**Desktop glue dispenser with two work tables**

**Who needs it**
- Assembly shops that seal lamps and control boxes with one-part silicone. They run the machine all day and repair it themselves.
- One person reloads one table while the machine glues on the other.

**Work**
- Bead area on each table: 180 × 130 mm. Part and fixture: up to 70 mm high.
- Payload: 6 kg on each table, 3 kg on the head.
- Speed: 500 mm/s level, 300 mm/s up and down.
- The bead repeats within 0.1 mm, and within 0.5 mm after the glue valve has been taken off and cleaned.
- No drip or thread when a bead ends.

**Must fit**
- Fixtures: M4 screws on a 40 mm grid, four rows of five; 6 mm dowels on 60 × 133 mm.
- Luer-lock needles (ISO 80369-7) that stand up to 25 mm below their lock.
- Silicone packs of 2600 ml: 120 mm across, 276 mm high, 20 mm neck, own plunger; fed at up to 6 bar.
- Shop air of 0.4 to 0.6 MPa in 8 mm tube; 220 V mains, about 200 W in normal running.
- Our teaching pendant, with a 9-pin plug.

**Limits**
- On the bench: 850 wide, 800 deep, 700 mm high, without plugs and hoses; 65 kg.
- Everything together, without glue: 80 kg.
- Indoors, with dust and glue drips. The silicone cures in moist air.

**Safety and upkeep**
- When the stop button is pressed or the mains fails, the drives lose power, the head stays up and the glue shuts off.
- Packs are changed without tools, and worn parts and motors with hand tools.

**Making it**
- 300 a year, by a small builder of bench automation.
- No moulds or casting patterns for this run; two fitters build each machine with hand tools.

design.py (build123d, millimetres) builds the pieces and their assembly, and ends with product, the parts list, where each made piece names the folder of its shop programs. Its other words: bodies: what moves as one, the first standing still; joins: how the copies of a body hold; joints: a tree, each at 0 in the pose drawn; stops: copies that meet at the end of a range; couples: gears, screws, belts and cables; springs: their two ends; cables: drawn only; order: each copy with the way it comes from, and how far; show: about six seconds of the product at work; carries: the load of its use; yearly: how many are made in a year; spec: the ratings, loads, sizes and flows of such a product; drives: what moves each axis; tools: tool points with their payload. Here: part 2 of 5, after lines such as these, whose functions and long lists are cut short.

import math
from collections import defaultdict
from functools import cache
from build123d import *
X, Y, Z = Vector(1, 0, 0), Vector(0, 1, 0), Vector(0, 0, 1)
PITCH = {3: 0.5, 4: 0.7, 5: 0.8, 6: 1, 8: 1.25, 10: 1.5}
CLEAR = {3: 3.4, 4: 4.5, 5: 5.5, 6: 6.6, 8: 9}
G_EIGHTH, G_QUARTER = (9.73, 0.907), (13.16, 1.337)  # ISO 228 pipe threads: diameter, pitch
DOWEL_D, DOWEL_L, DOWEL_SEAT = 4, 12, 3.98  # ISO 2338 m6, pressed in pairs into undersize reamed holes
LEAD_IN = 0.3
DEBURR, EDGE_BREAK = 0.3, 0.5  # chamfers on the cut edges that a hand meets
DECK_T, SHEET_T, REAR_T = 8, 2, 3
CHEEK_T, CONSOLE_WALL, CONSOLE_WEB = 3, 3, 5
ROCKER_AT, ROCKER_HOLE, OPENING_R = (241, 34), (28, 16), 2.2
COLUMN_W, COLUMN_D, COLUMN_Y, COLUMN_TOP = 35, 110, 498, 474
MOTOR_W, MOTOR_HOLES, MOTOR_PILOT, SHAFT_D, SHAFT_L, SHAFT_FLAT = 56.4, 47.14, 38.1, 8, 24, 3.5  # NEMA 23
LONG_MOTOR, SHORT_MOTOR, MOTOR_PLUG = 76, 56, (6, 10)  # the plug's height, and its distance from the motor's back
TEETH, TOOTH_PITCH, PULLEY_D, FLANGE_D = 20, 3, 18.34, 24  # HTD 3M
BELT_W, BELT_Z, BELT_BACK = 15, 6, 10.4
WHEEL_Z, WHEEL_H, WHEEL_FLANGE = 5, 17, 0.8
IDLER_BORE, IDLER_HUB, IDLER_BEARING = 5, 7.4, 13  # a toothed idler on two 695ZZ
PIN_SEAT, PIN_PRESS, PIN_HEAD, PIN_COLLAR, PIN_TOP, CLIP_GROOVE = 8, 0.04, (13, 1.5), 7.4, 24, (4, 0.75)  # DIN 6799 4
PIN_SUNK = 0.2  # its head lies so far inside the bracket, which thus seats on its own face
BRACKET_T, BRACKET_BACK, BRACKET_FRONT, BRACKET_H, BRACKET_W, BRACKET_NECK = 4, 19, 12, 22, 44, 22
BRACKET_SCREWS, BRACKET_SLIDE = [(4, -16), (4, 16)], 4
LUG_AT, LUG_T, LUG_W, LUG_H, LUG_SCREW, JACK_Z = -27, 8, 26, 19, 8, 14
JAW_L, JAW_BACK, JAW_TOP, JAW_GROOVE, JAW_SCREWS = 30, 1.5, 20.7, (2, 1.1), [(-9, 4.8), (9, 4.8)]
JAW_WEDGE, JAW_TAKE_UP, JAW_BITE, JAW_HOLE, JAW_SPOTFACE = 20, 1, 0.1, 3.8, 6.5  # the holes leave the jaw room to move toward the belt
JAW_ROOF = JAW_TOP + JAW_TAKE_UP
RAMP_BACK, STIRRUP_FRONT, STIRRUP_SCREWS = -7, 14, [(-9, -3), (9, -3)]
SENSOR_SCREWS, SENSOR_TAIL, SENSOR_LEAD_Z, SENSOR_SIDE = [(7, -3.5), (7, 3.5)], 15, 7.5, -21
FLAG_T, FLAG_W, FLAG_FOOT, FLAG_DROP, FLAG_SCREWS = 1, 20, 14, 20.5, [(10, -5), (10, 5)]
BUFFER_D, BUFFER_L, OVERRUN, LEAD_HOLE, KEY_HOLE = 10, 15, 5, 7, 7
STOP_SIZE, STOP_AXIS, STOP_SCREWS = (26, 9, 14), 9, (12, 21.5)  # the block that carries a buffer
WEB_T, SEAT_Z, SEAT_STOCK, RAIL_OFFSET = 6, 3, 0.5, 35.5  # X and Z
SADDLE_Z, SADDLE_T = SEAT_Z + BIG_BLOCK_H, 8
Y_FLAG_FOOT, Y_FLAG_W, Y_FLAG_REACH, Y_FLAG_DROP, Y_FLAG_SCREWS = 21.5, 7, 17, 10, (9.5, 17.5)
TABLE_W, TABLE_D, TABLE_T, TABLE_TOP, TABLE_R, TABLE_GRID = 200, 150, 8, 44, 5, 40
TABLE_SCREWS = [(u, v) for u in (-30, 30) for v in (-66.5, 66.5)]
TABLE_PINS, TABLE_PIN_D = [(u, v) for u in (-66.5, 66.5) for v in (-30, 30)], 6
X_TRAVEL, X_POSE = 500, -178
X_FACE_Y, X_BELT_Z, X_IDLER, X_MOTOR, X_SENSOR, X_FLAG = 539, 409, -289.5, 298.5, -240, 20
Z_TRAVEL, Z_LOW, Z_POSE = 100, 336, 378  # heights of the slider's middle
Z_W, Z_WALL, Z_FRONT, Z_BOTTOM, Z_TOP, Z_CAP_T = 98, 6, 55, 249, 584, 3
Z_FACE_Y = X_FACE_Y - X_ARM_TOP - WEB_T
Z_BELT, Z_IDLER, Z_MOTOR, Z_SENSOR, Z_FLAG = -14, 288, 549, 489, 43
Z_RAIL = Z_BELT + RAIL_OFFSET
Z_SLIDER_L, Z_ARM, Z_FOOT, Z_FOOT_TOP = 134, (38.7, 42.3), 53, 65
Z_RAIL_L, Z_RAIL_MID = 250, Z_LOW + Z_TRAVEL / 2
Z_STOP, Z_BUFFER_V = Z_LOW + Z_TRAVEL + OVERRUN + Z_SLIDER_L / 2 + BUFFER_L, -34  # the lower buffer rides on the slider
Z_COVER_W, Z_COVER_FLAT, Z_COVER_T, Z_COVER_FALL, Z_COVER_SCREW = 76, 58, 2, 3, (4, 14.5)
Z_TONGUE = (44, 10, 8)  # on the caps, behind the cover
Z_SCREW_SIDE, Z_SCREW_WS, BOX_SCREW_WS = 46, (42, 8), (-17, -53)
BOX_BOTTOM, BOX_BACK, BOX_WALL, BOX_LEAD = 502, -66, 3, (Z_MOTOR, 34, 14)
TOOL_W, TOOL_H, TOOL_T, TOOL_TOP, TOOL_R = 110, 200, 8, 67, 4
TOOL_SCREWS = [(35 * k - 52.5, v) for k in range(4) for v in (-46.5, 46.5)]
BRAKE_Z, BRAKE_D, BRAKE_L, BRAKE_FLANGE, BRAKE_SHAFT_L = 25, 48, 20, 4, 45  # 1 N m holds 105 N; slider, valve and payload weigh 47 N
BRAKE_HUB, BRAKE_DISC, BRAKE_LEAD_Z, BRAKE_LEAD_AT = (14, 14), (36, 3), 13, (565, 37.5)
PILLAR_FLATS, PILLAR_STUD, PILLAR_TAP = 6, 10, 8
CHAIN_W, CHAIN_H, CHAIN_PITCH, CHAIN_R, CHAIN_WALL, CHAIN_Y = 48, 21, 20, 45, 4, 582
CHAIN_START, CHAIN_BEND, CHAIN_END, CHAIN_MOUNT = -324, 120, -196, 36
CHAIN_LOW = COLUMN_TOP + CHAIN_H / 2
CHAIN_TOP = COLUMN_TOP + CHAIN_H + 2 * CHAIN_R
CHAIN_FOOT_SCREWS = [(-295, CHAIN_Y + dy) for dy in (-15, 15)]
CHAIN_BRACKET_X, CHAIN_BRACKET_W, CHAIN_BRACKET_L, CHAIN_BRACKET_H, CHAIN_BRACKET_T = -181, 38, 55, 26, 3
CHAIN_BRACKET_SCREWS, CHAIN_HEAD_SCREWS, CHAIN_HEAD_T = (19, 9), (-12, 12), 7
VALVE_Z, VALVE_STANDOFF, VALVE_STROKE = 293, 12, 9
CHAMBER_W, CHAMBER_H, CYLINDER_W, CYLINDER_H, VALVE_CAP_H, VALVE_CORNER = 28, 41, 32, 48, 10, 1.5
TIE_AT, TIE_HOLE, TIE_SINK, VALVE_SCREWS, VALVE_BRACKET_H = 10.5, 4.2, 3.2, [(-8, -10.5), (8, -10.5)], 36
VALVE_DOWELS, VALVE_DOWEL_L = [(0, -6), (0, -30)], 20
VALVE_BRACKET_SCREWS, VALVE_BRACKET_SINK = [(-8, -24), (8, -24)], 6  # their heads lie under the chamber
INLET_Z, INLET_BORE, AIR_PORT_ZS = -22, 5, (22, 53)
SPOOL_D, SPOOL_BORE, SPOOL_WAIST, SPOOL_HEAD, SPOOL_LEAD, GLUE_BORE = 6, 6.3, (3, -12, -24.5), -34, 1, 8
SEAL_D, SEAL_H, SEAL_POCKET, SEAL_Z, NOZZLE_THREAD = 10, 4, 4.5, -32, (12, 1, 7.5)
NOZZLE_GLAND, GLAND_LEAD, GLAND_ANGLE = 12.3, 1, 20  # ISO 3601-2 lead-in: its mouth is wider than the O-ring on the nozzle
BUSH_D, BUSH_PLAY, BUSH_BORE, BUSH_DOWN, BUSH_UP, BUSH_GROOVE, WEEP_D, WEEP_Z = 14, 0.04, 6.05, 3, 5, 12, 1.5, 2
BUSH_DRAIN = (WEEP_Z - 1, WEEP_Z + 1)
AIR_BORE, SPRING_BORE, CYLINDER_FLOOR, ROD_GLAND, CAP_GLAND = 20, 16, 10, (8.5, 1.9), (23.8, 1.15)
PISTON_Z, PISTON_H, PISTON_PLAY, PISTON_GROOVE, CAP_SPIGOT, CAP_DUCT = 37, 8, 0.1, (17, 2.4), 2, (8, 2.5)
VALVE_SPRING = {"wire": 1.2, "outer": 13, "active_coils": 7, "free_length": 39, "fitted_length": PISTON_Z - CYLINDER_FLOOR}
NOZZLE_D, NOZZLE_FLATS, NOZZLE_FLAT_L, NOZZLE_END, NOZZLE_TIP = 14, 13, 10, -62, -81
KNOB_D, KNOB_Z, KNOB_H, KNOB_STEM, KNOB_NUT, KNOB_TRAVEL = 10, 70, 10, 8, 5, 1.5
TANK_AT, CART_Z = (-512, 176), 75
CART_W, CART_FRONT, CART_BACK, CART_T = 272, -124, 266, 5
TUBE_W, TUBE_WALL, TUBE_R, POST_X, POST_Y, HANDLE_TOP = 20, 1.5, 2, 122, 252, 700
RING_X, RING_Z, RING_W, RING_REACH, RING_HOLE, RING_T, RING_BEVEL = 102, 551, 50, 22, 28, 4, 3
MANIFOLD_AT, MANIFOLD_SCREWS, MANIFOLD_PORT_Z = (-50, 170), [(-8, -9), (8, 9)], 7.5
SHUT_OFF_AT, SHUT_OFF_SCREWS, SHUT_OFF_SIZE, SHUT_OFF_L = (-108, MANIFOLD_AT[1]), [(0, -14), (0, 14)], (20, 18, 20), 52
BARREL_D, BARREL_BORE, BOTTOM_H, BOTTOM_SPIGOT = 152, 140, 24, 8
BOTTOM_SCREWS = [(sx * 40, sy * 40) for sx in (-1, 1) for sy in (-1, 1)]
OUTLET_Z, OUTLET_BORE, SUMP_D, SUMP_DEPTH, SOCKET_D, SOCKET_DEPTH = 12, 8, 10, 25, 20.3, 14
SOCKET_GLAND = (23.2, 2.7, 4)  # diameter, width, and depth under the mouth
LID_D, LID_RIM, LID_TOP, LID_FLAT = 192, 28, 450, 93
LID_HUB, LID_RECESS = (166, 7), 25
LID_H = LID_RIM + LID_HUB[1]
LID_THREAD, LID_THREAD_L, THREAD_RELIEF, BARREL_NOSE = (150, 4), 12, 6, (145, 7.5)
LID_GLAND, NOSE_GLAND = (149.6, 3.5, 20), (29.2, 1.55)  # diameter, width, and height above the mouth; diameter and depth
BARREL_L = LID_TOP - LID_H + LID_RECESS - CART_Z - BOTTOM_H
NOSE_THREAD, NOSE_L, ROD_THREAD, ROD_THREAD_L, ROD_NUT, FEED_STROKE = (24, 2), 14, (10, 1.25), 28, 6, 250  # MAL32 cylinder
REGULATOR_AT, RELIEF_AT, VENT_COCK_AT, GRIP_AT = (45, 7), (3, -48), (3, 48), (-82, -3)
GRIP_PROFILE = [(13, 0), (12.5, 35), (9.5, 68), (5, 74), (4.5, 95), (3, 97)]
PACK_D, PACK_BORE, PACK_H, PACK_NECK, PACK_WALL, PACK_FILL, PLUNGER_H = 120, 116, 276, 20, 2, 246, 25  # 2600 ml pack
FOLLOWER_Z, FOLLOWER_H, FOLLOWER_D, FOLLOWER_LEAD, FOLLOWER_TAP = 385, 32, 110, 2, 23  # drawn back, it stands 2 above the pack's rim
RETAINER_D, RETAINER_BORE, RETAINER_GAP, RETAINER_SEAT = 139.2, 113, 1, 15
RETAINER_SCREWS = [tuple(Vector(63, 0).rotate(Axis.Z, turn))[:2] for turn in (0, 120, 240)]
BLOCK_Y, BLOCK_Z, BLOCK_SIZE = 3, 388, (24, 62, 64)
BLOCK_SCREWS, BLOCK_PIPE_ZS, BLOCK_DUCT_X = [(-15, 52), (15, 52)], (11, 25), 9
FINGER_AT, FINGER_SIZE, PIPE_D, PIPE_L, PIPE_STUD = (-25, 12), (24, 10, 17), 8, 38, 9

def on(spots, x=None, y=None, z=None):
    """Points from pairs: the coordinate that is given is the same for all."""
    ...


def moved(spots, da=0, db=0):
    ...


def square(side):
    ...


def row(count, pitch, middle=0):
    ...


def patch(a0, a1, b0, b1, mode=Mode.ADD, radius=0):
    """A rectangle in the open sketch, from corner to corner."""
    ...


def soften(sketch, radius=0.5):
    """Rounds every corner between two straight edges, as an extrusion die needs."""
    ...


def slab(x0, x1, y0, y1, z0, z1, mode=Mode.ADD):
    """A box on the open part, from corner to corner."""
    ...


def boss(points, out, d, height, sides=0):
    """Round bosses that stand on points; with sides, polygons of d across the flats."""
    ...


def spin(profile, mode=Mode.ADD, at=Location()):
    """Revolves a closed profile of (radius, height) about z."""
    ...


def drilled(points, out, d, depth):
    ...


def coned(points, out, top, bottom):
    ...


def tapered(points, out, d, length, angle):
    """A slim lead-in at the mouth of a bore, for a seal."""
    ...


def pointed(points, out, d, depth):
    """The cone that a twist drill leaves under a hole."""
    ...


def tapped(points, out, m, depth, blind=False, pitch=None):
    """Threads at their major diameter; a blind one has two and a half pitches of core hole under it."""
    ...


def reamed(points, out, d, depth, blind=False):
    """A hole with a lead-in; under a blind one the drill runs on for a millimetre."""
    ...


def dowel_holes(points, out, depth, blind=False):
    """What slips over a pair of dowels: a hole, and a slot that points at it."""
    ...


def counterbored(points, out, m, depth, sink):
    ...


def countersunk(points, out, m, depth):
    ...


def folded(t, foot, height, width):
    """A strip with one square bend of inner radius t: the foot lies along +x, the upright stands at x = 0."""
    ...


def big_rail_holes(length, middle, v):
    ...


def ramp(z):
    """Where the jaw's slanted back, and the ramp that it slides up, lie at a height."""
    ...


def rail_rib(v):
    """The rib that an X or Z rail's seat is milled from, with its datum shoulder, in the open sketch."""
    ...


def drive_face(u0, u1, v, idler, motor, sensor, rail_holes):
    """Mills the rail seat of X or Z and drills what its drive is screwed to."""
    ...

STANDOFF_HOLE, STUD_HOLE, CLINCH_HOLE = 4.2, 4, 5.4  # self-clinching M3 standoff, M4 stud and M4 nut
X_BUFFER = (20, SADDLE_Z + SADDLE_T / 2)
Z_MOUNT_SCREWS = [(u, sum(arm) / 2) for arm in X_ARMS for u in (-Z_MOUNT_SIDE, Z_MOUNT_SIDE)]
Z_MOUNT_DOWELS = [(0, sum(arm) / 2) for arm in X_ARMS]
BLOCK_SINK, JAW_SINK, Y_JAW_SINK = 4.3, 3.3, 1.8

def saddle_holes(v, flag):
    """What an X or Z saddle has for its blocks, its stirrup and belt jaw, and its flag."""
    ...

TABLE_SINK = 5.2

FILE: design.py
def make_table():
    with BuildPart() as table:
        with BuildSketch():
            RectangleRounded(TABLE_D, TABLE_W, TABLE_R)
        extrude(amount=TABLE_T)
        chamfer(table.edges().group_by(Axis.Z)[-1], EDGE_BREAK)
        chamfer(table.edges().group_by(Axis.Z)[0], DEBURR)
        tapped([(u, v, TABLE_T) for u in row(4, TABLE_GRID) for v in row(5, TABLE_GRID)], Z, 4, TABLE_T)
        counterbored(on(TABLE_SCREWS, z=TABLE_T), Z, 5, TABLE_T, TABLE_SINK)
        reamed(on(TABLE_PINS, z=TABLE_T), Z, TABLE_PIN_D, TABLE_T)
    return table.part


def make_y_flag():
    with BuildPart() as flag:
        folded(FLAG_T, Y_FLAG_FOOT, Y_FLAG_REACH, Y_FLAG_W)
        slab(0, FLAG_T, 0, Y_FLAG_DROP - Y_FLAG_W / 2, Y_FLAG_REACH / 2, Y_FLAG_REACH)
        drilled([(d, 0, FLAG_T) for d in Y_FLAG_SCREWS], Z, CLEAR[3], FLAG_T)
    return flag.part


# ---------------------------------------------------------------- pieces of every belt drive

CLIP_Z = WHEEL_Z + WHEEL_H


def make_idler_pin():
    """It is pressed in from below until its head meets the floor of the bracket's counterbore, which holds it square against the belt.
    The idler's hub slips on, and stands still."""
    seat, collar, stem, groove, head = (PIN_SEAT + PIN_PRESS) / 2, PIN_COLLAR / 2, IDLER_BORE / 2 - 0.005, CLIP_GROOVE[0] / 2, PIN_HEAD[0] / 2 - 0.2
    with BuildPart() as pin:
        spin([(0, PIN_SUNK), (head - LEAD_IN, PIN_SUNK), (head, PIN_SUNK + LEAD_IN), (head, PIN_HEAD[1]), (seat, PIN_HEAD[1]), (seat, BRACKET_T - seat + collar), (collar, BRACKET_T),
              (collar, WHEEL_Z), (stem, WHEEL_Z), (stem, CLIP_Z), (groove, CLIP_Z), (groove, CLIP_Z + CLIP_GROOVE[1]), (stem, CLIP_Z + CLIP_GROOVE[1]),
              (stem, PIN_TOP - LEAD_IN), (stem - LEAD_IN, PIN_TOP), (0, PIN_TOP)])
    return pin.part


def make_idler_bracket():
    """The jack screw draws it by its upright; two screws in slots lock it."""
    foot = BRACKET_BACK + BRACKET_FRONT
    with BuildPart() as bracket:
        folded(BRACKET_T, foot, BRACKET_H, BRACKET_NECK)
        with BuildSketch():
            patch(foot - 16, foot, -BRACKET_W / 2, BRACKET_W / 2, radius=2)
            with Locations(*moved(BRACKET_SCREWS, BRACKET_BACK)):
                SlotCenterToCenter(BRACKET_SLIDE, CLEAR[4], mode=Mode.SUBTRACT)
        extrude(amount=BRACKET_T)
        drilled([(BRACKET_BACK, 0, 0)], -Z, *PIN_HEAD)
        reamed([(BRACKET_BACK, 0, PIN_HEAD[1])], -Z, PIN_SEAT, BRACKET_T)
        tapped([(0, 0, JACK_Z)], -X, 4, BRACKET_T)
    return bracket.part


def make_tension_lug():
    with BuildPart() as lug:
        Box(LUG_T, LUG_W, LUG_H, align=(Align.CENTER, Align.CENTER, Align.MIN))
        drilled([(0, s * LUG_SCREW, LUG_H) for s in (-1, 1)], Z, CLEAR[4], LUG_H)
        drilled([(-LUG_T / 2, 0, JACK_Z)], -X, CLEAR[4], LUG_T)
    return lug.part


def make_stop_block():
    """It holds a buffer end on to the saddle."""
    length, width, height = STOP_SIZE
    with BuildPart() as block:
        slab(0, length, -width / 2, width / 2, 0, height)
        tapped([(0, 0, STOP_AXIS)], -X, 4, 6.5, blind=True)
        tapped([(x, 0, 0) for x in STOP_SCREWS], -Z, 4, height)
    return block.part


JAW_TEETH, JAW_FACE = row(int(JAW_L // TOOTH_PITCH) - 1, TOOTH_PITCH), PULLEY_D / 2 + JAW_BITE


def make_belt_jaw():
    """A wedge: its screws draw it up the ramp, which presses its round grooves onto the belt's teeth and the belt against its backing."""
    width, depth = JAW_GROOVE
    with BuildPart() as jaw:
        with BuildSketch(Plane.YZ):
            Polygon((ramp(BELT_Z), BELT_Z), (JAW_FACE, BELT_Z), (JAW_FACE, JAW_TOP), (JAW_BACK, JAW_TOP), align=None)
        extrude(amount=JAW_L / 2, both=True)
        with BuildSketch(Plane.XY.offset(BELT_Z)), Locations(*[(u, JAW_FACE) for u in JAW_TEETH]):
            SlotOverall(2 * depth, width, rotation=90)
        extrude(amount=JAW_TOP - BELT_Z, mode=Mode.SUBTRACT)
        tapped(on(JAW_SCREWS, z=JAW_TOP), Z, 3, JAW_TOP - BELT_Z)
    return jaw.part


def make_belt_stirrup():
    """On X and Z it reaches down to the belt: one leg backs the strand, the other is the jaw's ramp."""
    with BuildPart() as stirrup:
        with BuildSketch(Plane.YZ):
            patch(RAMP_BACK, STIRRUP_FRONT, BELT_Z, SADDLE_Z)
            Polygon((ramp(BELT_Z), BELT_Z), (BELT_BACK, BELT_Z), (BELT_BACK, JAW_ROOF), (ramp(JAW_ROOF), JAW_ROOF), align=None, mode=Mode.SUBTRACT)
        extrude(amount=JAW_L / 2, both=True)
        drilled(on(JAW_SCREWS, z=SADDLE_Z), Z, JAW_HOLE, SADDLE_Z - JAW_ROOF)
        tapped(on(STIRRUP_SCREWS, z=SADDLE_Z), Z, 3, 8.5, blind=True)
    return stirrup.part


def make_flag():
    with BuildPart() as flag:
        folded(FLAG_T, FLAG_FOOT, FLAG_DROP, FLAG_W)
        drilled(on(FLAG_SCREWS, z=FLAG_T), Z, CLEAR[3], FLAG_T)
    return flag.part


# ---------------------------------------------------------------- Z slide

def z_housing_section():
    with BuildSketch(Plane.YZ) as s:
        patch(-Z_W / 2, Z_W / 2, -WEB_T, Z_FRONT)
        patch(Z_WALL - Z_W / 2, Z_W / 2 - Z_WALL, 0, Z_FRONT, Mode.SUBTRACT)
        rail_rib(Z_RAIL)
        soften(s, 0.4)
    return s.sketch


def on_housing(spots):
    """Places on the X saddle's arms, in the Z slide's frame."""
    return [(X_BELT_Z + v, -u) for u, v in spots]


Z_RAIL_HOLES = big_rail_holes(Z_RAIL_L, Z_RAIL_MID, Z_RAIL)
Z_HOUSING_DOWELS = on(on_housing(Z_MOUNT_DOWELS), z=-WEB_T)
Z_STOP_SCREWS = [(Z_STOP + du, Z_W / 2, X_BUFFER[1]) for du in STOP_SCREWS]
Z_BUFFER_AT = (-Z_SLIDER_L / 2, Z_BUFFER_V, X_BUFFER[1])
Z_PORTS = [(s * Z_SCREW_SIDE, w) for s in (-1, 1) for w in Z_SCREW_WS]
BOX_PORTS = [(s * Z_SCREW_SIDE, w) for s in (-1, 1) for w in BOX_SCREW_WS]


def make_z_housing():
    with BuildPart() as housing:
        extrude(z_housing_section().moved(Pos(Z_BOTTOM)), Z_TOP - Z_BOTTOM)
        drive_face(Z_BOTTOM, Z_TOP, Z_BELT, Z_IDLER, Z_MOTOR, Z_SENSOR, Z_RAIL_HOLES)
        drilled(on(on_housing(Z_MOUNT_SCREWS), z=0), Z, CLEAR[4], WEB_T)
        dowel_holes(Z_HOUSING_DOWELS, -Z, WEB_T)
        drilled(on(on_housing(JAW_SCREWS), z=0), Z, KEY_HOLE, WEB_T)  # for a key, to free the X belt
        drilled([(*BRAKE_LEAD_AT, 0)], Z, LEAD_HOLE, WEB_T)
        countersunk(Z_STOP_SCREWS, Y, 4, Z_WALL)
        for u, out in ((Z_BOTTOM, -X), (Z_TOP, X)):
            tapped(on(Z_PORTS, x=u), out, 3, 8.5, blind=True)
    return housing.part


def z_cover_section():
    """Flat in the middle; its edges fall back toward the two slots."""
    half = [(Z_COVER_FLAT / 2, Z_FRONT), (Z_COVER_W / 2, Z_FRONT - Z_COVER_FALL), (Z_COVER_W / 2, Z_FRONT - 9), (Z_COVER_W / 2 - Z_COVER_T, Z_FRONT - 9),
            (Z_COVER_W / 2 - Z_COVER_T, Z_FRONT - Z_COVER_FALL - 1.4), (Z_COVER_FLAT / 2 - 0.3, Z_FRONT - Z_COVER_T)]
    with BuildSketch(Plane.YZ) as s:
        Polygon(*[(-v, w) for v, w in half], *reversed(half), align=None)
        soften(s, 0.8)
    return s.sketch


Z_COVER_HOLES = [(u, s * Z_COVER_SCREW[1]) for u in (Z_BOTTOM + Z_COVER_SCREW[0], Z_TOP - Z_COVER_SCREW[0]) for s in (-1, 1)]


def make_z_cover():
    with BuildPart() as cover:
        extrude(z_cover_section().moved(Pos(Z_BOTTOM)), Z_TOP - Z_BOTTOM)
        drilled(on(Z_COVER_HOLES, z=Z_FRONT), Z, CLEAR[3], Z_COVER_T)
    return cover.part


def z_cap(back, ports):
    """A plate from z = 0 down, with a tongue on it that the cover is screwed to."""
    front = Z_FRONT - Z_COVER_T
    with BuildPart() as cap:
        with BuildSketch():
            patch(-Z_W / 2, Z_W / 2, back, Z_FRONT, radius=2)
        extrude(amount=-Z_CAP_T)
        with BuildSketch():
            patch(-Z_TONGUE[0] / 2, Z_TONGUE[0] / 2, front - Z_TONGUE[1], front, radius=2)
        extrude(amount=Z_TONGUE[2])
        drilled(on(ports, z=0), Z, CLEAR[3], Z_CAP_T)
        tapped([(s * Z_COVER_SCREW[1], front, Z_COVER_SCREW[0]) for s in (-1, 1)], Y, 3, Z_TONGUE[1])
    return cap.part


def make_z_top_cap():
    return z_cap(BOX_BACK, Z_PORTS + BOX_PORTS)


def make_z_bottom_cap():
    return z_cap(-WEB_T, Z_PORTS)


def motor_box_section():
    with BuildSketch(Plane.YZ) as s:
        patch(-Z_W / 2, Z_W / 2, BOX_BACK, -WEB_T)
        patch(Z_WALL - Z_W / 2, Z_W / 2 - Z_WALL, BOX_BACK + BOX_WALL, 0, Mode.SUBTRACT)
        soften(s, 0.6)
    return s.sketch


CHAIN_BRACKET_TOP = CHAIN_TOP + CHAIN_BRACKET_T
BOX_BRACKET_HOLES = [(CHAIN_BRACKET_TOP - CHAIN_BRACKET_SCREWS[0], X_POSE - CHAIN_BRACKET_X + s * CHAIN_BRACKET_SCREWS[1]) for s in (-1, 1)]


def make_motor_box():
    with BuildPart() as box:
        extrude(motor_box_section().moved(Pos(BOX_BOTTOM)), Z_TOP - BOX_BOTTOM)
        drilled([(*BOX_LEAD[:2], BOX_BACK)], -Z, BOX_LEAD[2], BOX_WALL)
        tapped(on(BOX_BRACKET_HOLES, z=BOX_BACK), -Z, 3, BOX_WALL)
        for u, out in ((BOX_BOTTOM, -X), (Z_TOP, X)):
            tapped(on(BOX_PORTS, x=u), out, 3, 8.5, blind=True)
    return box.part


def make_motor_box_floor():
    with BuildPart() as floor:
        with BuildSketch():
            patch(-Z_W / 2, Z_W / 2, BOX_BACK, -WEB_T, radius=1)
        extrude(amount=SHEET_T)
        drilled(on(BOX_PORTS, z=SHEET_T), Z, CLEAR[3], SHEET_T)
    return floor.part


CHAIN_HEAD_HOLES = [(CHAIN_Y - Z_FACE_Y + BOX_BACK + d, 0) for d in CHAIN_HEAD_SCREWS]


def make_chain_bracket():
    with BuildPart() as bracket:
        folded(CHAIN_BRACKET_T, CHAIN_BRACKET_L, CHAIN_BRACKET_H, CHAIN_BRACKET_W)
        countersunk(on(CHAIN_HEAD_HOLES, z=0), -Z, 3, CHAIN_BRACKET_T)
        drilled([(0, s * CHAIN_BRACKET_SCREWS[1], CHAIN_BRACKET_SCREWS[0]) for s in (-1, 1)], -X, CLEAR[3], CHAIN_BRACKET_T)
    return bracket.part


def z_slider_section():
    """Its arms pass through the slots beside the cover and spread into feet for the tool plate."""
    with BuildSketch(Plane.YZ) as s:
        patch(0, Z_ARM[1], SADDLE_Z - SEAT_STOCK, SADDLE_Z + SADDLE_T)
        patch(*Z_ARM, SADDLE_Z, Z_FOOT_TOP)
        patch(Z_ARM[0], Z_FOOT, Z_FRONT + 1, Z_FOOT_TOP + SEAT_STOCK)
        mirror(about=Plane.YZ)
        soften(s, 0.4)
    return s.sketch


def make_z_slider():
    half = Z_SLIDER_L / 2
    with BuildPart() as slider:
        extrude(z_slider_section(), half, both=True)
        slab(-half, half, -Z_FOOT, Z_FOOT, 0, SADDLE_Z, Mode.SUBTRACT)
        slab(-half, half, -Z_FOOT, Z_FOOT, Z_FOOT_TOP, Z_FOOT_TOP + 1, Mode.SUBTRACT)
        saddle_holes(Z_BELT, Z_FLAG)
        tapped([Z_BUFFER_AT], -X, 4, 6.5, blind=True)
        tapped(on(TOOL_SCREWS, z=Z_FOOT_TOP), Z, 4, Z_FOOT_TOP - Z_FRONT - 1)
    return slider.part


TOOL_VALVE_HOLES, TOOL_VALVE_DOWELS = (on([(VALVE_Z + z - Z_POSE, x) for x, z in spots], z=TOOL_T) for spots in (VALVE_SCREWS + VALVE_BRACKET_SCREWS, VALVE_DOWELS))


def make_tool_plate():
    with BuildPart() as plate:
        with BuildSketch():
            patch(TOOL_TOP - TOOL_H, TOOL_TOP, -TOOL_W / 2, TOOL_W / 2, radius=TOOL_R)
        extrude(amount=TOOL_T)
        chamfer(plate.edges().group_by(Axis.Z)[-1], EDGE_BREAK)
        counterbored(on(TOOL_SCREWS, z=TOOL_T), Z, 4, TOOL_T, BLOCK_SINK)
        tapped(TOOL_VALVE_HOLES, Z, 3, TOOL_T)
        dowel_holes(TOOL_VALVE_DOWELS, Z, TOOL_T)
    return plate.part


# ---------------------------------------------------------------- valve

def valve_block(width, z0, z1):
    with BuildSketch(Plane.XY.offset(z0)) as outline:
        RectangleRounded(width, width, VALVE_CORNER)
    extrude(outline.sketch, z1 - z0)


def make_valve_bracket():
    """Its two dowels stand out on both sides, and its own screws keep it on the tool plate, so the valve goes back to the place where it was taught."""
    with BuildPart() as bracket:
        slab(-CHAMBER_W / 2, CHAMBER_W / 2, 0, VALVE_STANDOFF, -VALVE_BRACKET_H, 0)
        drilled(on(VALVE_SCREWS, y=0), -Y, CLEAR[3], VALVE_STANDOFF)
        counterbored(on(VALVE_BRACKET_SCREWS, y=0), -Y, 3, VALVE_STANDOFF, VALVE_BRACKET_SINK)
        reamed(on(VALVE_DOWELS, y=0), -Y, DOWEL_SEAT, VALVE_STANDOFF)
    return bracket.part


NOZZLE_NOSE, NOZZLE_LAND, NOZZLE_TAP = 10.7, 1, 7.5
NOZZLE_NECK, NOZZLE_RELIEF = 9.9, 2  # the nozzle's O-ring lies in its thread relief, past the chamber's lead-in, squeezed 20 %
RELIEF_ZS = (GLAND_LEAD - CHAMBER_H, GLAND_LEAD + NOZZLE_RELIEF - CHAMBER_H)
SEAL_MOUTH_Z = SEAL_Z + 0.2  # where the thread's core hole ends and the lower seal's pocket begins
CHAMBER_DOWELS, CHAMBER_DOWEL_DEPTH = on(VALVE_DOWELS, y=CHAMBER_W / 2), 4.5


def make_glue_chamber():
    top, bottom, inlet = [(0, 0, 0)], [(0, 0, -CHAMBER_H)], [(CHAMBER_W / 2, 0, INLET_Z)]
    with BuildPart() as chamber:
        valve_block(CHAMBER_W, -CHAMBER_H, 0)
        drilled(top, Z, GLUE_BORE, CHAMBER_H)
        reamed(top, Z, BUSH_D, BUSH_DOWN)
        reamed([(0, 0, -BUSH_DOWN)], Z, SEAL_D, SEAL_POCKET)
        drilled(bottom, -Z, SEAL_D, CHAMBER_H + SEAL_Z + SEAL_POCKET)
        drilled(bottom, -Z, NOZZLE_THREAD[0] - NOZZLE_THREAD[1], CHAMBER_H + SEAL_MOUTH_Z)
        tapered([(0, 0, SEAL_MOUTH_Z)], -Z, SEAL_D, GLAND_LEAD, GLAND_ANGLE)  # the lower seal enters lips first
        tapped(bottom, -Z, NOZZLE_THREAD[0], NOZZLE_THREAD[2])
        drilled(bottom, -Z, NOZZLE_GLAND, GLAND_LEAD + NOZZLE_RELIEF)
        tapered(bottom, -Z, NOZZLE_GLAND, GLAND_LEAD, GLAND_ANGLE)  # tumbling rounds its edges
        tapped(inlet, X, G_EIGHTH[0], 6.5, blind=True, pitch=G_EIGHTH[1])  # G1/8
        drilled(inlet, X, INLET_BORE, CHAMBER_W / 2)
        tapped(on(square(2 * TIE_AT), z=0), Z, 3, 6, blind=True)
        drilled(on(VALVE_SCREWS, y=-CHAMBER_W / 2), -Y, CLEAR[3], CHAMBER_W)
        dowel_holes(CHAMBER_DOWELS, Y, CHAMBER_DOWEL_DEPTH, blind=True)
    return chamber.part


def make_seal_bush():
    """It centres the cylinder on the chamber and guides the spool. It backs the glue seal below and the air seal above, and drains what passes either."""
    r, bore, groove, top = (BUSH_D - BUSH_PLAY) / 2, BUSH_BORE / 2, BUSH_GROOVE / 2, BUSH_UP - 0.1
    low, high = BUSH_DRAIN
    with BuildPart() as bush:
        spin([(bore, -BUSH_DOWN), (r - LEAD_IN, -BUSH_DOWN), (r, LEAD_IN - BUSH_DOWN), (r, low), (groove, low), (groove, high), (r, high),
              (r, top - LEAD_IN), (r - LEAD_IN, top), (bore + LEAD_IN, top), (bore, top - LEAD_IN)])
        drilled([(r, 0, WEEP_Z)], X, WEEP_D, BUSH_D)
    return bush.part


def make_valve_cylinder():
    top = [(0, 0, CYLINDER_H)]
    with BuildPart() as cylinder:
        valve_block(CYLINDER_W, 0, CYLINDER_H)
        drilled(top, Z, SPOOL_BORE, CYLINDER_H)
        drilled(top, Z, SPRING_BORE, CYLINDER_H - CYLINDER_FLOOR)
        drilled(top, Z, AIR_BORE, CYLINDER_H - PISTON_Z + VALVE_STROKE)  # its step stops the piston
        drilled(top, Z, *CAP_GLAND)
        coned([(0, 0, CYLINDER_H - CAP_GLAND[1])], Z, AIR_BORE + 2 * LEAD_IN, AIR_BORE)
        reamed([(0, 0, 0)], -Z, BUSH_D, BUSH_UP)
        drilled([(0, 0, BUSH_UP)], -Z, *ROD_GLAND)
        drilled([(-CYLINDER_W / 2, 0, WEEP_Z)], -X, WEEP_D, CYLINDER_W / 2)  # a leak shows here
        drilled(on(square(2 * TIE_AT), z=CYLINDER_H), Z, TIE_HOLE, CYLINDER_H)
        tapped([(CYLINDER_W / 2, 0, AIR_PORT_ZS[0])], X, 5, CYLINDER_W / 2)
    return cylinder.part


VALVE_TOP = CYLINDER_H + VALVE_CAP_H


def make_valve_cap():
    port = [(CYLINDER_W / 2, 0, AIR_PORT_ZS[1])]
    with BuildPart() as cap:
        valve_block(CYLINDER_W, CYLINDER_H, VALVE_TOP)
        boss([(0, 0, CYLINDER_H)], -Z, AIR_BORE - 0.06, CAP_SPIGOT)
        chamfer(cap.edges().group_by(Axis.Z)[0], LEAD_IN)
        tapped([(0, 0, VALVE_TOP)], Z, 6, VALVE_CAP_H + CAP_SPIGOT)
        counterbored(on(square(2 * TIE_AT), z=VALVE_TOP), Z, 3, VALVE_CAP_H, TIE_SINK)
        tapped(port, X, 5, 5)
        for cut in (drilled, pointed):
            cut(port, X, 5 - PITCH[5], CYLINDER_W / 2 - CAP_DUCT[0] + 2.5)
        drilled([(CAP_DUCT[0], 0, CYLINDER_H - CAP_SPIGOT)], -Z, CAP_DUCT[1], AIR_PORT_ZS[1] - CYLINDER_H + CAP_SPIGOT)
    return cap.part


PISTON_TOP, STUD_RELIEF = PISTON_Z + PISTON_H, (3, 1.5)  # the relief lies behind the spool's M4 thread


def make_valve_piston():
    rim, groove, mid, half = (AIR_BORE - PISTON_PLAY) / 2, PISTON_GROOVE[0] / 2, PISTON_Z + PISTON_H / 2, PISTON_GROOVE[1] / 2
    with BuildPart() as piston:
        spin([(2, PISTON_Z), (rim - LEAD_IN, PISTON_Z), (rim, PISTON_Z + LEAD_IN), (rim, mid - half), (groove, mid - half), (groove, mid + half), (rim, mid + half),
              (rim, PISTON_TOP - LEAD_IN), (rim - LEAD_IN, PISTON_TOP), (2, PISTON_TOP)])
    return piston.part


def make_valve_spool():
    """Its head shuts the lower seal, and stands 2.5 above its lip; on its way up into it, it sucks the glue back. Its cones spare the seals' lips."""
    r, waist, relief = SPOOL_D / 2, SPOOL_WAIST[0] / 2, STUD_RELIEF[0] / 2
    with BuildPart() as spool:
        spin([(0, SPOOL_HEAD), (r - 0.5, SPOOL_HEAD), (r, SPOOL_HEAD + 0.5), (r, SPOOL_WAIST[2] - SPOOL_LEAD), (r - SPOOL_LEAD, SPOOL_WAIST[2]), (waist, SPOOL_WAIST[2]),
              (waist, SPOOL_WAIST[1]), (r - SPOOL_LEAD, SPOOL_WAIST[1]), (r, SPOOL_WAIST[1] + SPOOL_LEAD),
              (r, PISTON_Z), (relief, PISTON_Z), (relief, PISTON_Z + STUD_RELIEF[1]), (2, PISTON_Z + STUD_RELIEF[1]), (2, PISTON_TOP - 0.5), (1.5, PISTON_TOP), (0, PISTON_TOP)])
    return spool.part


def make_nozzle():
    """Its nose backs the lower seal right up to the spool; the Luer lock screws into its end."""
    nose, thread, neck, r, end = NOZZLE_NOSE / 2, NOZZLE_THREAD[0] / 2, NOZZLE_NECK / 2, NOZZLE_D / 2, [(0, 0, NOZZLE_END)]
    start = NOZZLE_THREAD[2] - CHAMBER_H - 0.2
    with BuildPart() as nozzle:
        spin([(SPOOL_BORE / 2, SEAL_Z), (nose, SEAL_Z), (nose, start), (thread, start - 0.65), (thread, RELIEF_ZS[1]), (neck, RELIEF_ZS[1]), (neck, RELIEF_ZS[0]),
              (thread, RELIEF_ZS[0]), (thread, -CHAMBER_H), (r, -CHAMBER_H), (r, NOZZLE_END + 1), (r - 1, NOZZLE_END), (SPOOL_BORE / 2, NOZZLE_END)])
        drilled(end, -Z, GLUE_BORE, SEAL_Z - NOZZLE_LAND - NOZZLE_END)
        tapped(end, -Z, G_EIGHTH[0], NOZZLE_TAP, blind=True, pitch=G_EIGHTH[1])  # G1/8
        for side in (-1, 1):
            slab(side * NOZZLE_FLATS / 2, side * r, -r, r, NOZZLE_END, NOZZLE_END + NOZZLE_FLAT_L, Mode.SUBTRACT)
    return nozzle.part


KNOB_RELIEF, KNOB_SHOULDER = (4.6, 1.5), VALVE_TOP + KNOB_NUT + KNOB_TRAVEL


def make_stroke_screw():
    """It trims the suck-back. Its shoulder meets the lock nut while the spool's head still stands 1 mm above the seal's lip."""
    r, stem, neck, top, thread_end = KNOB_D / 2, KNOB_STEM / 2, KNOB_RELIEF[0] / 2, KNOB_Z + KNOB_H, KNOB_SHOULDER - KNOB_RELIEF[1]
    with BuildPart() as screw:
        spin([(0, PISTON_TOP), (2.3, PISTON_TOP), (3, PISTON_TOP + 0.7), (3, thread_end), (neck, thread_end), (neck, KNOB_SHOULDER), (stem, KNOB_SHOULDER), (stem, KNOB_Z),
              (r - 0.5, KNOB_Z), (r, KNOB_Z + 0.5), (r, top - 0.5), (r - 0.5, top), (0, top)])
    return screw.part


def make_valve_spring():
    return make_ring(VALVE_SPRING["outer"] - 2 * VALVE_SPRING["wire"], VALVE_SPRING["outer"], VALVE_SPRING["fitted_length"])


# ---------------------------------------------------------------- cart and tank

def make_cart_deck():
    with BuildPart() as deck:
        with BuildSketch():
            patch(-CART_W / 2, CART_W / 2, CART_FRONT, CART_BACK, radius=2)
        extrude(amount=CART_T)
        chamfer(deck.edges().filter_by(Plane.XY), EDGE_BREAK)
        drilled(on(BOTTOM_SCREWS, z=CART_T), Z, CLEAR[6], CART_T)
        drilled([(s * POST_X, POST_Y, CART_T) for s in (-1, 1)], Z, 5, CART_T)  # vents for the welded tubes
        tapped(on(moved(MANIFOLD_SCREWS, *MANIFOLD_AT) + moved(SHUT_OFF_SCREWS, *SHUT_OFF_AT), z=CART_T), Z, 4, CART_T)
    return deck.part


POST_L = HANDLE_TOP - CART_Z - TUBE_W / 2


def mitred_tube(start, end, mitres):
    """Square tube along x, between the middles of its cuts; a mitre leaves its +y side the longer."""
    with BuildPart() as tube:
        with BuildSketch(Plane.YZ.offset(start - TUBE_W)):
            RectangleRounded(TUBE_W, TUBE_W, TUBE_R)
            RectangleRounded(TUBE_W - 2 * TUBE_WALL, TUBE_W - 2 * TUBE_WALL, TUBE_R - TUBE_WALL, mode=Mode.SUBTRACT)
        extrude(amount=end - start + 2 * TUBE_W)
        split(bisect_by=Plane((start, 0, 0), z_dir=(1, mitres[0], 0)))
        split(bisect_by=Plane((end, 0, 0), z_dir=(-1, mitres[1], 0)))
    return tube.part


def make_cart_post():
    return mitred_tube(0, POST_L, (0, 1))


def make_cart_bar():
    return mitred_tube(-POST_X, POST_X, (1, 1))


def make_valve_rest():
    """The ring on the right post, in which the valve is parked."""
    with BuildPart() as ring:
        with BuildSketch():
            Circle(RING_W / 2)
            patch(-RING_W, RING_W, 0, RING_W, Mode.SUBTRACT)
            patch(-RING_W / 2, RING_W / 2, 0, RING_REACH)
            Circle(RING_HOLE / 2, mode=Mode.SUBTRACT)
        extrude(amount=RING_T)
        coned([(0, 0, RING_T)], Z, RING_HOLE + 2 * RING_BEVEL, RING_HOLE)
    return ring.part

BOTTOM_TOP, BOTTOM_FIT = BOTTOM_H + BOTTOM_SPIGOT, BARREL_BORE - 0.3


def make_tank_bottom():
    """The pack's neck sits in its socket, where an O-ring parts glue from air, and the glue leaves by a G1/4 port at the rear."""
    r, spigot, top, port = BARREL_D / 2, BOTTOM_FIT / 2, [(0, 0, BOTTOM_TOP)], [(0, BARREL_D / 2, OUTLET_Z)]
    with BuildPart() as bottom:
        spin([(0, 0), (r - 1, 0), (r, 1), (r, BOTTOM_H), (spigot, BOTTOM_H), (spigot, BOTTOM_TOP - 1), (spigot - 1, BOTTOM_TOP), (0, BOTTOM_TOP)])
        reamed(top, Z, SOCKET_D, SOCKET_DEPTH)
        drilled([(0, 0, BOTTOM_TOP - SOCKET_GLAND[2])], Z, *SOCKET_GLAND[:2])
        drilled(top, Z, SUMP_D, SUMP_DEPTH)
        tapped(port, Y, G_QUARTER[0], 11, blind=True, pitch=G_QUARTER[1])
        drilled(port, Y, OUTLET_BORE, r)
        tapped(on(BOTTOM_SCREWS, z=0), -Z, 6, 13, blind=True)
    return bottom.part


BARREL_NECK, BARREL_RELIEF_D = LID_RECESS + 1 + THREAD_RELIEF, LID_THREAD[0] - 1.3 * LID_THREAD[1]


def make_tank_barrel():
    """Its plain nose seals in the lid's O-ring, and its end stops the lid. The coarse thread is hard anodised and greased, so it doesn't gall."""
    r, bore, thread, relief, nose = BARREL_D / 2, BARREL_BORE / 2, LID_THREAD[0] / 2, BARREL_RELIEF_D / 2, BARREL_NOSE[0] / 2
    neck, shoulder = BARREL_L - BARREL_NECK, BARREL_L - BARREL_NOSE[1]
    with BuildPart() as barrel:
        spin([(bore, 0), (r, 0), (r, neck - EDGE_BREAK), (r - EDGE_BREAK, neck), (relief, neck), (relief, neck + THREAD_RELIEF),
              (thread - EDGE_BREAK, neck + THREAD_RELIEF), (thread, neck + THREAD_RELIEF + EDGE_BREAK), (thread, shoulder - thread + nose),
              (nose, shoulder), (nose, BARREL_L - 1.5), (nose - 0.7, BARREL_L), (bore + DEBURR, BARREL_L), (bore, BARREL_L - DEBURR)])
    return barrel.part


LID_RELIEF_D, LID_LAND_D = LID_THREAD[0] + 1, BARREL_NOSE[0] + 0.3


def make_tank_lid():
    """The greased O-ring seals sideways, squeezed 13 %, so two hands on grip and air block turn the lid; it lets the air out while three turns of thread still hold."""
    hub, under = LID_HUB[0] / 2, LID_HUB[1]
    r, thread, relief, land, gland = LID_D / 2, LID_THREAD[0] / 2, LID_RELIEF_D / 2, LID_LAND_D / 2, LID_GLAND[0] / 2
    with BuildPart() as lid:
        spin([(NOSE_THREAD[0] / 2, LID_RECESS), (land, LID_RECESS), (land, sum(LID_GLAND[1:])), (gland, sum(LID_GLAND[1:])), (gland, LID_GLAND[2]), (land, LID_GLAND[2]),
              (land, LID_THREAD_L + THREAD_RELIEF), (relief, LID_THREAD_L + THREAD_RELIEF), (relief, LID_THREAD_L), (thread, LID_THREAD_L), (thread, 0.5),
              (thread + 0.5, 0), (hub - 1, 0), (hub, 1), (hub, under), (r - 1, under), (r, under + 1), (r, LID_H - 1), (r - 1, LID_H), (NOSE_THREAD[0] / 2, LID_H)])
        drilled([(0, 0, LID_H)], Z, *NOSE_GLAND)
        slab(LID_FLAT, r, -r, r, 0, LID_H, Mode.SUBTRACT)
        tapped(on([REGULATOR_AT, RELIEF_AT, VENT_COCK_AT], z=LID_H), Z, G_QUARTER[0], LID_H - LID_RECESS)  # G1/4
        tapped([(*GRIP_AT, LID_H)], Z, 6, 8, blind=True)
        tapped(on(RETAINER_SCREWS, z=LID_RECESS), -Z, 3, 6, blind=True)
        tapped([(LID_FLAT, BLOCK_Y + y, BLOCK_Z + z - LID_TOP + LID_H) for y, z in BLOCK_SCREWS], X, 6, 12.5, blind=True)
    return lid.part


CEILING_Z, PACK_Z = LID_TOP - LID_H + LID_RECESS, CART_Z + BOTTOM_TOP
RETAINER_L = CEILING_Z - PACK_Z - PACK_H - RETAINER_GAP


def make_pack_retainer():
    """It hangs under the lid and leads it square into the barrel. It stands over the pack's rim, and so keeps the pack's neck in the socket."""
    r, bore, end = RETAINER_D / 2, RETAINER_BORE / 2, -RETAINER_L
    with BuildPart() as retainer:
        spin([(bore, 0), (r, 0), (r, end + 1.5), (r - 1.5, end), (bore, end)])
        counterbored(on(RETAINER_SCREWS, z=end), -Z, 3, RETAINER_L, RETAINER_L - RETAINER_SEAT)
    return retainer.part


GRIP_TAP = 15


def make_lid_grip():
    with BuildPart() as grip:
        spin([(0, 0), *GRIP_PROFILE, (0, GRIP_PROFILE[-1][1])])
        tapped([(0, 0, 0)], -Z, 6, GRIP_TAP, blind=True)
    return grip.part


def make_follower():
    """It pushes the pack's own plunger and seals nowhere, so it traps no air and comes back alone."""
    rim = FOLLOWER_D / 2
    with BuildPart() as follower:
        spin([(0, 0), (rim - FOLLOWER_LEAD, 0), (rim, FOLLOWER_LEAD), (rim, FOLLOWER_H - FOLLOWER_LEAD), (rim - FOLLOWER_LEAD, FOLLOWER_H), (0, FOLLOWER_H)])
        tapped([(0, 0, FOLLOWER_H)], Z, ROD_THREAD[0], FOLLOWER_TAP, blind=True, pitch=ROD_THREAD[1])
    return follower.part


BLOCK_TOP_SCREWS = [(BLOCK_DUCT_X, y, BLOCK_SIZE[2]) for y, _ in BLOCK_SCREWS]


def make_air_block():
    """Two ducts lead the hand valve's air to fittings at the rear."""
    w, d, h = BLOCK_SIZE
    with BuildPart() as block:
        slab(0, w, -d / 2, d / 2, 0, h)
        lengths = (d, d / 2 + 6)
        pointed([(BLOCK_DUCT_X, d / 2, BLOCK_PIPE_ZS[1])], Y, 5 - PITCH[5], lengths[1])
        for z, length in zip(BLOCK_PIPE_ZS, lengths):
            drilled([(BLOCK_DUCT_X, d / 2, z)], Y, 5 - PITCH[5], length)
            tapped([(BLOCK_DUCT_X, d / 2, z)], Y, 5, 7.5)
            drilled([(w, 0, z)], X, 3, w - BLOCK_DUCT_X)
            tapped([(w, 0, z)], X, PIPE_D, PIPE_STUD, blind=True)
        tapped([(BLOCK_DUCT_X, -d / 2, BLOCK_PIPE_ZS[0])], -Y, 5, 7.5)
        drilled(on(BLOCK_SCREWS, x=w), X, CLEAR[6], w)
        tapped(BLOCK_TOP_SCREWS, Z, 5, h - BLOCK_SCREWS[0][1])
        tapped([(w, *FINGER_AT)], X, 4, 7.5, blind=True)
    return block.part


def make_block_finger():
    """A thumb rest in front of the hand valve's pipes."""
    length, t, h = FINGER_SIZE
    with BuildPart() as finger:
        slab(0, length, -t / 2, t / 2, -h / 2, h / 2)
        counterbored([(length, 0, 0)], X, 4, length, 5)
    return finger.part


# ---------------------------------------------------------------- standard parts

ORIGIN = [(0, 0, 0)]


def shank(d, length, top=0):
    tip = min(0.12 * d, 0.6)
    return [(0, -length), (d / 2 - tip, -length), (d / 2, tip - length), (d / 2, top)]


def key_socket(top, af, depth):
    with BuildSketch(Plane.XY.offset(top)) as key:
        RegularPolygon(af / 2, 6, major_radius=False)
    extrude(key.sketch, -depth, mode=Mode.SUBTRACT)


def make_screw(d, length):
    head, af = {3: (5.5, 2.5), 4: (7, 3), 5: (8.5, 4), 6: (10, 5)}[d]
    with BuildPart() as screw:
        spin(shank(d, length) + [(head / 2, 0), (head / 2, 0.9 * d), (0.45 * head, d), (0, d)])
        key_socket(d, af, 0.55 * d)
    return screw.part


def make_button_screw(d, length):
    head, af = {3: (5.7, 2), 4: (7.6, 2.5), 5: (9.5, 3)}[d]
    high = 0.55 * d
    with BuildPart() as screw:
        spin(shank(d, length) + [(head / 2, 0), (head / 2, 0.15 * high), (0.45 * head, 0.4 * high), (0.24 * head, high), (0, high)])
        key_socket(high, af, 0.6 * high)
    return screw.part


def make_countersunk_screw(d, length):
    with BuildPart() as screw:
        spin(shank(d, length, -0.62 * d) + [(1.12 * d, 0), (0, 0)])
        key_socket(0, {3: 2, 4: 2.5, 5: 3}[d], 0.44 * d)
    return screw.part


def make_hex_screw(d, length):
    with BuildPart() as screw:
        spin(shank(d, length) + [(0, 0)])
        boss(ORIGIN, Z, 1.75 * d, 0.7 * d, 6)
    return screw.part


def make_set_screw(d, length):
    with BuildPart() as screw:
        spin(shank(d, length) + [(0, 0)])
        key_socket(0, d / 2, 0.5 * d)
    return screw.part


def make_threaded_rod(d, length):
    with BuildPart() as rod:
        spin(shank(d, length) + [(0, 0)])
    return rod.part


def make_nut(d, af, height):
    with BuildPart() as nut:
        boss(ORIGIN, Z, af, height, 6)
        spin([(d / 2, 0), (0.49 * af, 0), (0.6 * af, 0.05 * af), (0.6 * af, height - 0.05 * af), (0.49 * af, height), (d / 2, height)], Mode.INTERSECT)
    return nut.part


def make_pin(d, length, ends=0.4):
    with BuildPart() as pin:
        boss(ORIGIN, Z, d, length)
        chamfer(pin.edges().filter_by(GeomType.CIRCLE), ends)
    return pin.part


def make_ring(bore, d, height):
    with BuildPart() as ring:
        boss(ORIGIN, Z, d, height)
        drilled([(0, 0, height)], Z, bore, height)
    return ring.part


def make_o_ring(bore, cord):
    with BuildPart() as ring:
        Torus((bore + cord) / 2, cord / 2)
    return ring.part


def make_e_clip():
    with BuildPart() as clip:
        with BuildSketch():
            Circle(4.5)
            Circle(CLIP_GROOVE[0] / 2, mode=Mode.SUBTRACT)
            patch(0, 5, -1.67, 1.67, Mode.SUBTRACT)
        extrude(amount=0.7)
    return clip.part


def make_clinch_nut():
    with BuildPart() as nut:
        spin([(2, -0.9), (CLINCH_HOLE / 2, -0.9), (CLINCH_HOLE / 2, 0), (3.95, 0), (3.95, 2), (2, 2)])
    return nut.part


def make_grommet(hole, wall):
    """Its flange stands on z = 0, and its barb holds under the wall."""
    r, bore = hole / 2, 0.32 * hole
    with BuildPart() as grommet:
        spin([(bore, 1), (r + 0.6, 1), (r + 0.6, 0), (r, 0), (r, -wall), (r + 0.4, -wall), (r - 0.3, -wall - 1.2), (bore, -wall - 1.2)])
    return grommet.part


def make_studded(d, height, stud, stud_length):
    """A buffer, foot or plug on its stud."""
    with BuildPart() as rubber:
        spin(shank(stud, stud_length) + [(d / 2, 0), (d / 2, height - 1), (d / 2 - 1, height), (0, height)])
    return rubber.part


# ---------------------------------------------------------------- bought motion parts

def make_motor(length):
    """A stepper's stator and end bells; its face is z = 0 and its plug looks along +y."""
    half = MOTOR_W / 2
    with BuildPart() as motor:
        with BuildSketch():
            RectangleRounded(MOTOR_W, MOTOR_W, 4)
        extrude(amount=-length)
        with BuildSketch(Plane.XY.offset(-5)):
            with Locations(*square(MOTOR_W)):
                RectangleRounded(19, 19, 4)
        extrude(amount=-length, mode=Mode.SUBTRACT)
        boss(ORIGIN, Z, MOTOR_PILOT, 1.6)
        slab(-8, 8, half, half + MOTOR_PLUG[0], MOTOR_PLUG[1] - length - 4, MOTOR_PLUG[1] - length + 4)
        drilled([(0, 0, 2)], Z, SHAFT_D + 0.1, 7)
        drilled([(0, 0, -5)], Z, 30.4, length - 12)
        tapped(on(square(MOTOR_HOLES), z=0), Z, 4, 5)
    return motor.part


def make_rotor(length, shaft=SHAFT_L):
    with BuildPart() as rotor:
        spin([(0, 7.05 - length), (15, 7.05 - length), (15, -5.05), (SHAFT_D / 2, -5.05), (SHAFT_D / 2, shaft - 0.5), (SHAFT_D / 2 - 0.5, shaft), (0, shaft)])
        slab(SHAFT_FLAT, SHAFT_D, -SHAFT_D, SHAFT_D, 5, shaft, Mode.SUBTRACT)
    return rotor.part


BRAKE_TAIL = (BRAKE_LEAD_AT[0] - Z_MOTOR, 22, BRAKE_LEAD_Z)  # where its lead leaves


def make_brake():
    """Springs clamp its disc unless the coil has current. It stands on the motor's hole pattern, in front of the pulley."""
    with BuildPart() as brake:
        with BuildSketch():
            RectangleRounded(MOTOR_W, MOTOR_W, 4)
        extrude(amount=BRAKE_FLANGE)
        boss(ORIGIN, Z, BRAKE_D, BRAKE_L)
        boss([BRAKE_TAIL], -Y, 5, 8)
        drilled([(0, 0, BRAKE_L)], Z, BRAKE_HUB[0] + 0.1, BRAKE_L)
        drilled([(0, 0, BRAKE_FLANGE - 0.05)], -Z, BRAKE_DISC[0] + 0.1, BRAKE_DISC[1] + 0.1)
        drilled(on(square(MOTOR_HOLES), z=BRAKE_FLANGE), Z, CLEAR[4], BRAKE_FLANGE)
    return brake.part


def make_brake_disc():
    """Its hub has a flat in the bore, for the shaft's."""
    with BuildPart() as disc:
        boss(ORIGIN, Z, *BRAKE_HUB)
        boss([(0, 0, BRAKE_FLANGE)], Z, *BRAKE_DISC)
        with BuildSketch():
            Circle(SHAFT_D / 2)
            patch(SHAFT_FLAT, SHAFT_D, -SHAFT_D, SHAFT_D, Mode.SUBTRACT)
        extrude(amount=BRAKE_HUB[1], mode=Mode.SUBTRACT)
    return disc.part


def make_brake_pillar():
    with BuildPart() as pillar:
        spin(shank(4, PILLAR_STUD) + [(0, 0)])
        boss(ORIGIN, Z, PILLAR_FLATS, BRAKE_Z, 6)
        tapped([(0, 0, BRAKE_Z)], Z, 4, PILLAR_TAP)
    return pillar.part


SET_SCREW_Z = 7


def toothed_wheel():
    """A flanged wheel for the belt, on the open part."""
    with BuildSketch() as teeth:
        Circle(PULLEY_D / 2)
        with PolarLocations(PULLEY_D / 2 - 0.3, TEETH):
            Circle(0.95, mode=Mode.SUBTRACT)
    extrude(teeth.sketch, WHEEL_H)
    boss([(0, 0, 0), (0, 0, WHEEL_H - WHEEL_FLANGE)], Z, FLANGE_D, WHEEL_FLANGE)


def make_pulley():
    with BuildPart() as pulley:
        toothed_wheel()
        reamed(ORIGIN, -Z, SHAFT_D, WHEEL_H)
        tapped([(PULLEY_D / 2, 0, SET_SCREW_Z)], X, 3, PULLEY_D / 2)
    return pulley.part


def make_idler():
    """It has the pulley's teeth, so the belt is twice the centres and one wheel's round long."""
    with BuildPart() as idler:
        toothed_wheel()
        drilled(ORIGIN, -Z, IDLER_HUB + 0.06, WHEEL_H)
        for z, out in ((0, -Z), (WHEEL_H, Z)):  # the bearings' shields
            drilled([(0, 0, z)], out, IDLER_BEARING, 0.3)
    return idler.part


def make_belt(centres):
    """The belt's back, from the idler's axis to the motor's; its teeth are left off"""
    with BuildPart() as belt:
        with BuildSketch(Plane.XY.offset(BELT_Z)), Locations((centres / 2, 0)):
            SlotCenterToCenter(centres, 2 * BELT_BACK)
            SlotCenterToCenter(centres, PULLEY_D, mode=Mode.SUBTRACT)
        extrude(amount=BELT_W)
    return belt.part


def rail_section(width, height, play=0):
    with BuildSketch(Plane.YZ) as s:
        patch(-width / 2 - play, width / 2 + play, -play, height + play)
        for side in (-1, 1):  # the ball tracks
            Polygon((side * (width / 2 + play), 0.55 * height + play), (side * (width / 2 - 0.9 + play), 0.7 * height), (side * (width / 2 + play), 0.85 * height - play), align=None, mode=Mode.SUBTRACT)
    return s.sketch


def make_rail(width, height, length, holes, m, sink):
    with BuildPart() as rail:
        extrude(rail_section(width, height), length / 2, both=True)
        counterbored([(u, 0, height) for u in holes], Z, m, height, sink)
    return rail.part


def make_block(rail, width, skirt, height, body, length, holes, m, depth):
    with BuildPart() as block:
        slab(-body / 2, body / 2, -width / 2, width / 2, skirt, height)
        slab(-length / 2, length / 2, 0.4 - width / 2, width / 2 - 0.4, skirt + 0.2, height - 0.4)  # end caps and wipers
        extrude(rail_section(*rail, 0.03), length, both=True, mode=Mode.SUBTRACT)
        tapped(on(square(holes), z=height), Z, m, depth)
    return block.part


def make_home_sensor():
    with BuildPart() as sensor:
        slab(-3, 3, -6.7, 6.7, 0, 15)
        slab(-3, 3, -2.5, 2.5, 4, 15, Mode.SUBTRACT)
        slab(3, SENSOR_TAIL, -6.7, 6.7, 0, 2.5)
        slab(11, SENSOR_TAIL, -3, 3, 0, SENSOR_LEAD_Z + 2)
        drilled(on(SENSOR_SCREWS, z=2.5), Z, 3.2, 2.5)
    return sensor.part


CHAIN_RUNS = (CHAIN_BEND - CHAIN_START, math.pi * CHAIN_R, CHAIN_BEND - CHAIN_END)


def chain_place(s):
    """The place at s along the chain's pitch line, in the front view: its x runs along the chain, its y into the loop."""
    turn = min(max(s - CHAIN_RUNS[0], 0) / CHAIN_R, math.pi)
    x = CHAIN_START + min(s, CHAIN_RUNS[0]) + CHAIN_R * math.sin(turn) - max(s - CHAIN_RUNS[0] - CHAIN_RUNS[1], 0)
    return Location((x, CHAIN_LOW + CHAIN_R * (1 - math.cos(turn)), 0), (0, 0, math.degrees(turn)))


def make_cable_chain():
    """Its links as one piece, from the fixed end link on: lids outside the loop and bars inside."""
    total, h, inside = sum(CHAIN_RUNS), CHAIN_H / 2, CHAIN_W / 2 - CHAIN_WALL
    count = round((total - 2 * CHAIN_MOUNT) / CHAIN_PITCH)
    pitch = (total - 2 * CHAIN_MOUNT) / count
    links = [chain_place(CHAIN_MOUNT + pitch * (k + 0.5)) for k in range(count)]
    pivots = [chain_place(CHAIN_MOUNT + pitch * k) for k in range(count + 1)]
    foot = chain_place(CHAIN_MOUNT / 2)
    with BuildPart() as chain:
        with BuildSketch(Plane.XZ):
            with Locations(*links):
                Polygon((0.5 - pitch / 2, -h), (pitch / 2 - 0.5, -h), (pitch / 2 - 0.5, 0), (pitch / 2 - 2.8, h), (2.8 - pitch / 2, h), (0.5 - pitch / 2, 0), align=None)
            with Locations(foot):
                Rectangle(CHAIN_MOUNT - 1, CHAIN_H)
            with Locations(*pivots):
                Circle(h - 0.5)  # the side plates overlap
            patch(CHAIN_END, CHAIN_BEND + 2 * CHAIN_R, COLUMN_TOP, COLUMN_TOP - 5, Mode.SUBTRACT)
            patch(CHAIN_END, CHAIN_END + CHAIN_MOUNT, CHAIN_TOP - CHAIN_H, CHAIN_TOP, Mode.SUBTRACT)
        extrude(amount=CHAIN_W / 2, both=True)
        with BuildSketch(Plane.XZ):
            patch(CHAIN_START - 1, CHAIN_BEND + 2 * CHAIN_R, COLUMN_TOP - 1, CHAIN_TOP + 1)
            with Locations(*links):
                patch(-pitch / 2, pitch / 2, -h - 0.5, 2.5 - h, Mode.SUBTRACT)
                patch(-6, 6, h - 2.5, h + 0.5, Mode.SUBTRACT)
            with Locations(foot):
                patch(4, CHAIN_MOUNT / 2, -h - 0.5, 2.5 - h, Mode.SUBTRACT)
        extrude(amount=inside, both=True, mode=Mode.SUBTRACT)
        with BuildSketch() as seam:  # the round end of a side plate, and its pivot
            Circle(h - 1)
            Circle(h - 1.6, mode=Mode.SUBTRACT)
            patch(0, h, -h, h, Mode.SUBTRACT)
            Circle(3)
        with BuildSketch(Plane.XZ.offset(CHAIN_W / 2), Plane.XZ.offset(-CHAIN_W / 2)), Locations(*pivots[:-1]):
            add(seam.sketch)
        extrude(amount=0.6, both=True, mode=Mode.SUBTRACT)
        drilled([(x, y - CHAIN_Y, COLUMN_TOP + 2.5) for x, y in CHAIN_FOOT_SCREWS], Z, CLEAR[4], 2.5)
    return chain.part


def make_chain_head():
    """The chain's moving end link."""
    inside = CHAIN_W / 2 - CHAIN_WALL
    with BuildPart() as head:
        slab(CHAIN_END, CHAIN_END + CHAIN_MOUNT, -CHAIN_W / 2, CHAIN_W / 2, CHAIN_TOP - CHAIN_H, CHAIN_TOP)
        slab(CHAIN_END, CHAIN_END + CHAIN_MOUNT, -inside, inside, CHAIN_TOP - CHAIN_H, CHAIN_TOP - CHAIN_HEAD_T, Mode.SUBTRACT)
        tapped([(CHAIN_BRACKET_X, y, CHAIN_TOP) for y in CHAIN_HEAD_SCREWS], Z, 3, CHAIN_HEAD_T)
    return head.part


# ---------------------------------------------------------------- bought electrics

def make_push_button(lit=False):
    with BuildPart() as button:
        spin([(0, -36), (8, -36), (8, -22), (9.5, -22), (9.5, 0), (11, 0), (11, 0.8), (9.5, 2), (8, 2), (8, 1), (6 if lit else 7.6, 1), (6 if lit else 7.6, 2), (0, 2)])
    return button.part


def make_stop_switch():
    with BuildPart() as switch:
        spin([(0, -40), (8.5, -40), (8.5, -18), (9.5, -18), (9.5, 0), (12, 0), (12, 5), (6, 5), (6, 9), (0, 9)])
    return switch.part


def make_stop_head():
    with BuildPart() as head:
        spin([(0, 9), (13, 9), (14.5, 11), (14.5, 18), (0, 18)])
        fillet(head.edges().group_by(Axis.Z)[-1], 3)
    return head.part


def make_rocker_switch():
    w, h = ROCKER_HOLE[0] - 0.2, ROCKER_HOLE[1] - 0.2
    with BuildPart() as switch:
        with BuildSketch():
            RectangleRounded(w, h, OPENING_R)
        extrude(amount=-24)
        slab(-16, 16, -10, 10, 0, 2)
        for side in (-1, 1):  # spring arms that catch behind the panel
            slab(side * (w / 2 - 2.6), side * (w / 2 - 1), -9, 9, -12, -0.5, Mode.SUBTRACT)
            with BuildSketch(Plane.XZ):
                Polygon((side * w / 2, -CONSOLE_WALL), (side * (w / 2 + 0.6), -CONSOLE_WALL), (side * w / 2, -8), align=None)
            extrude(amount=4, both=True)
    return switch.part
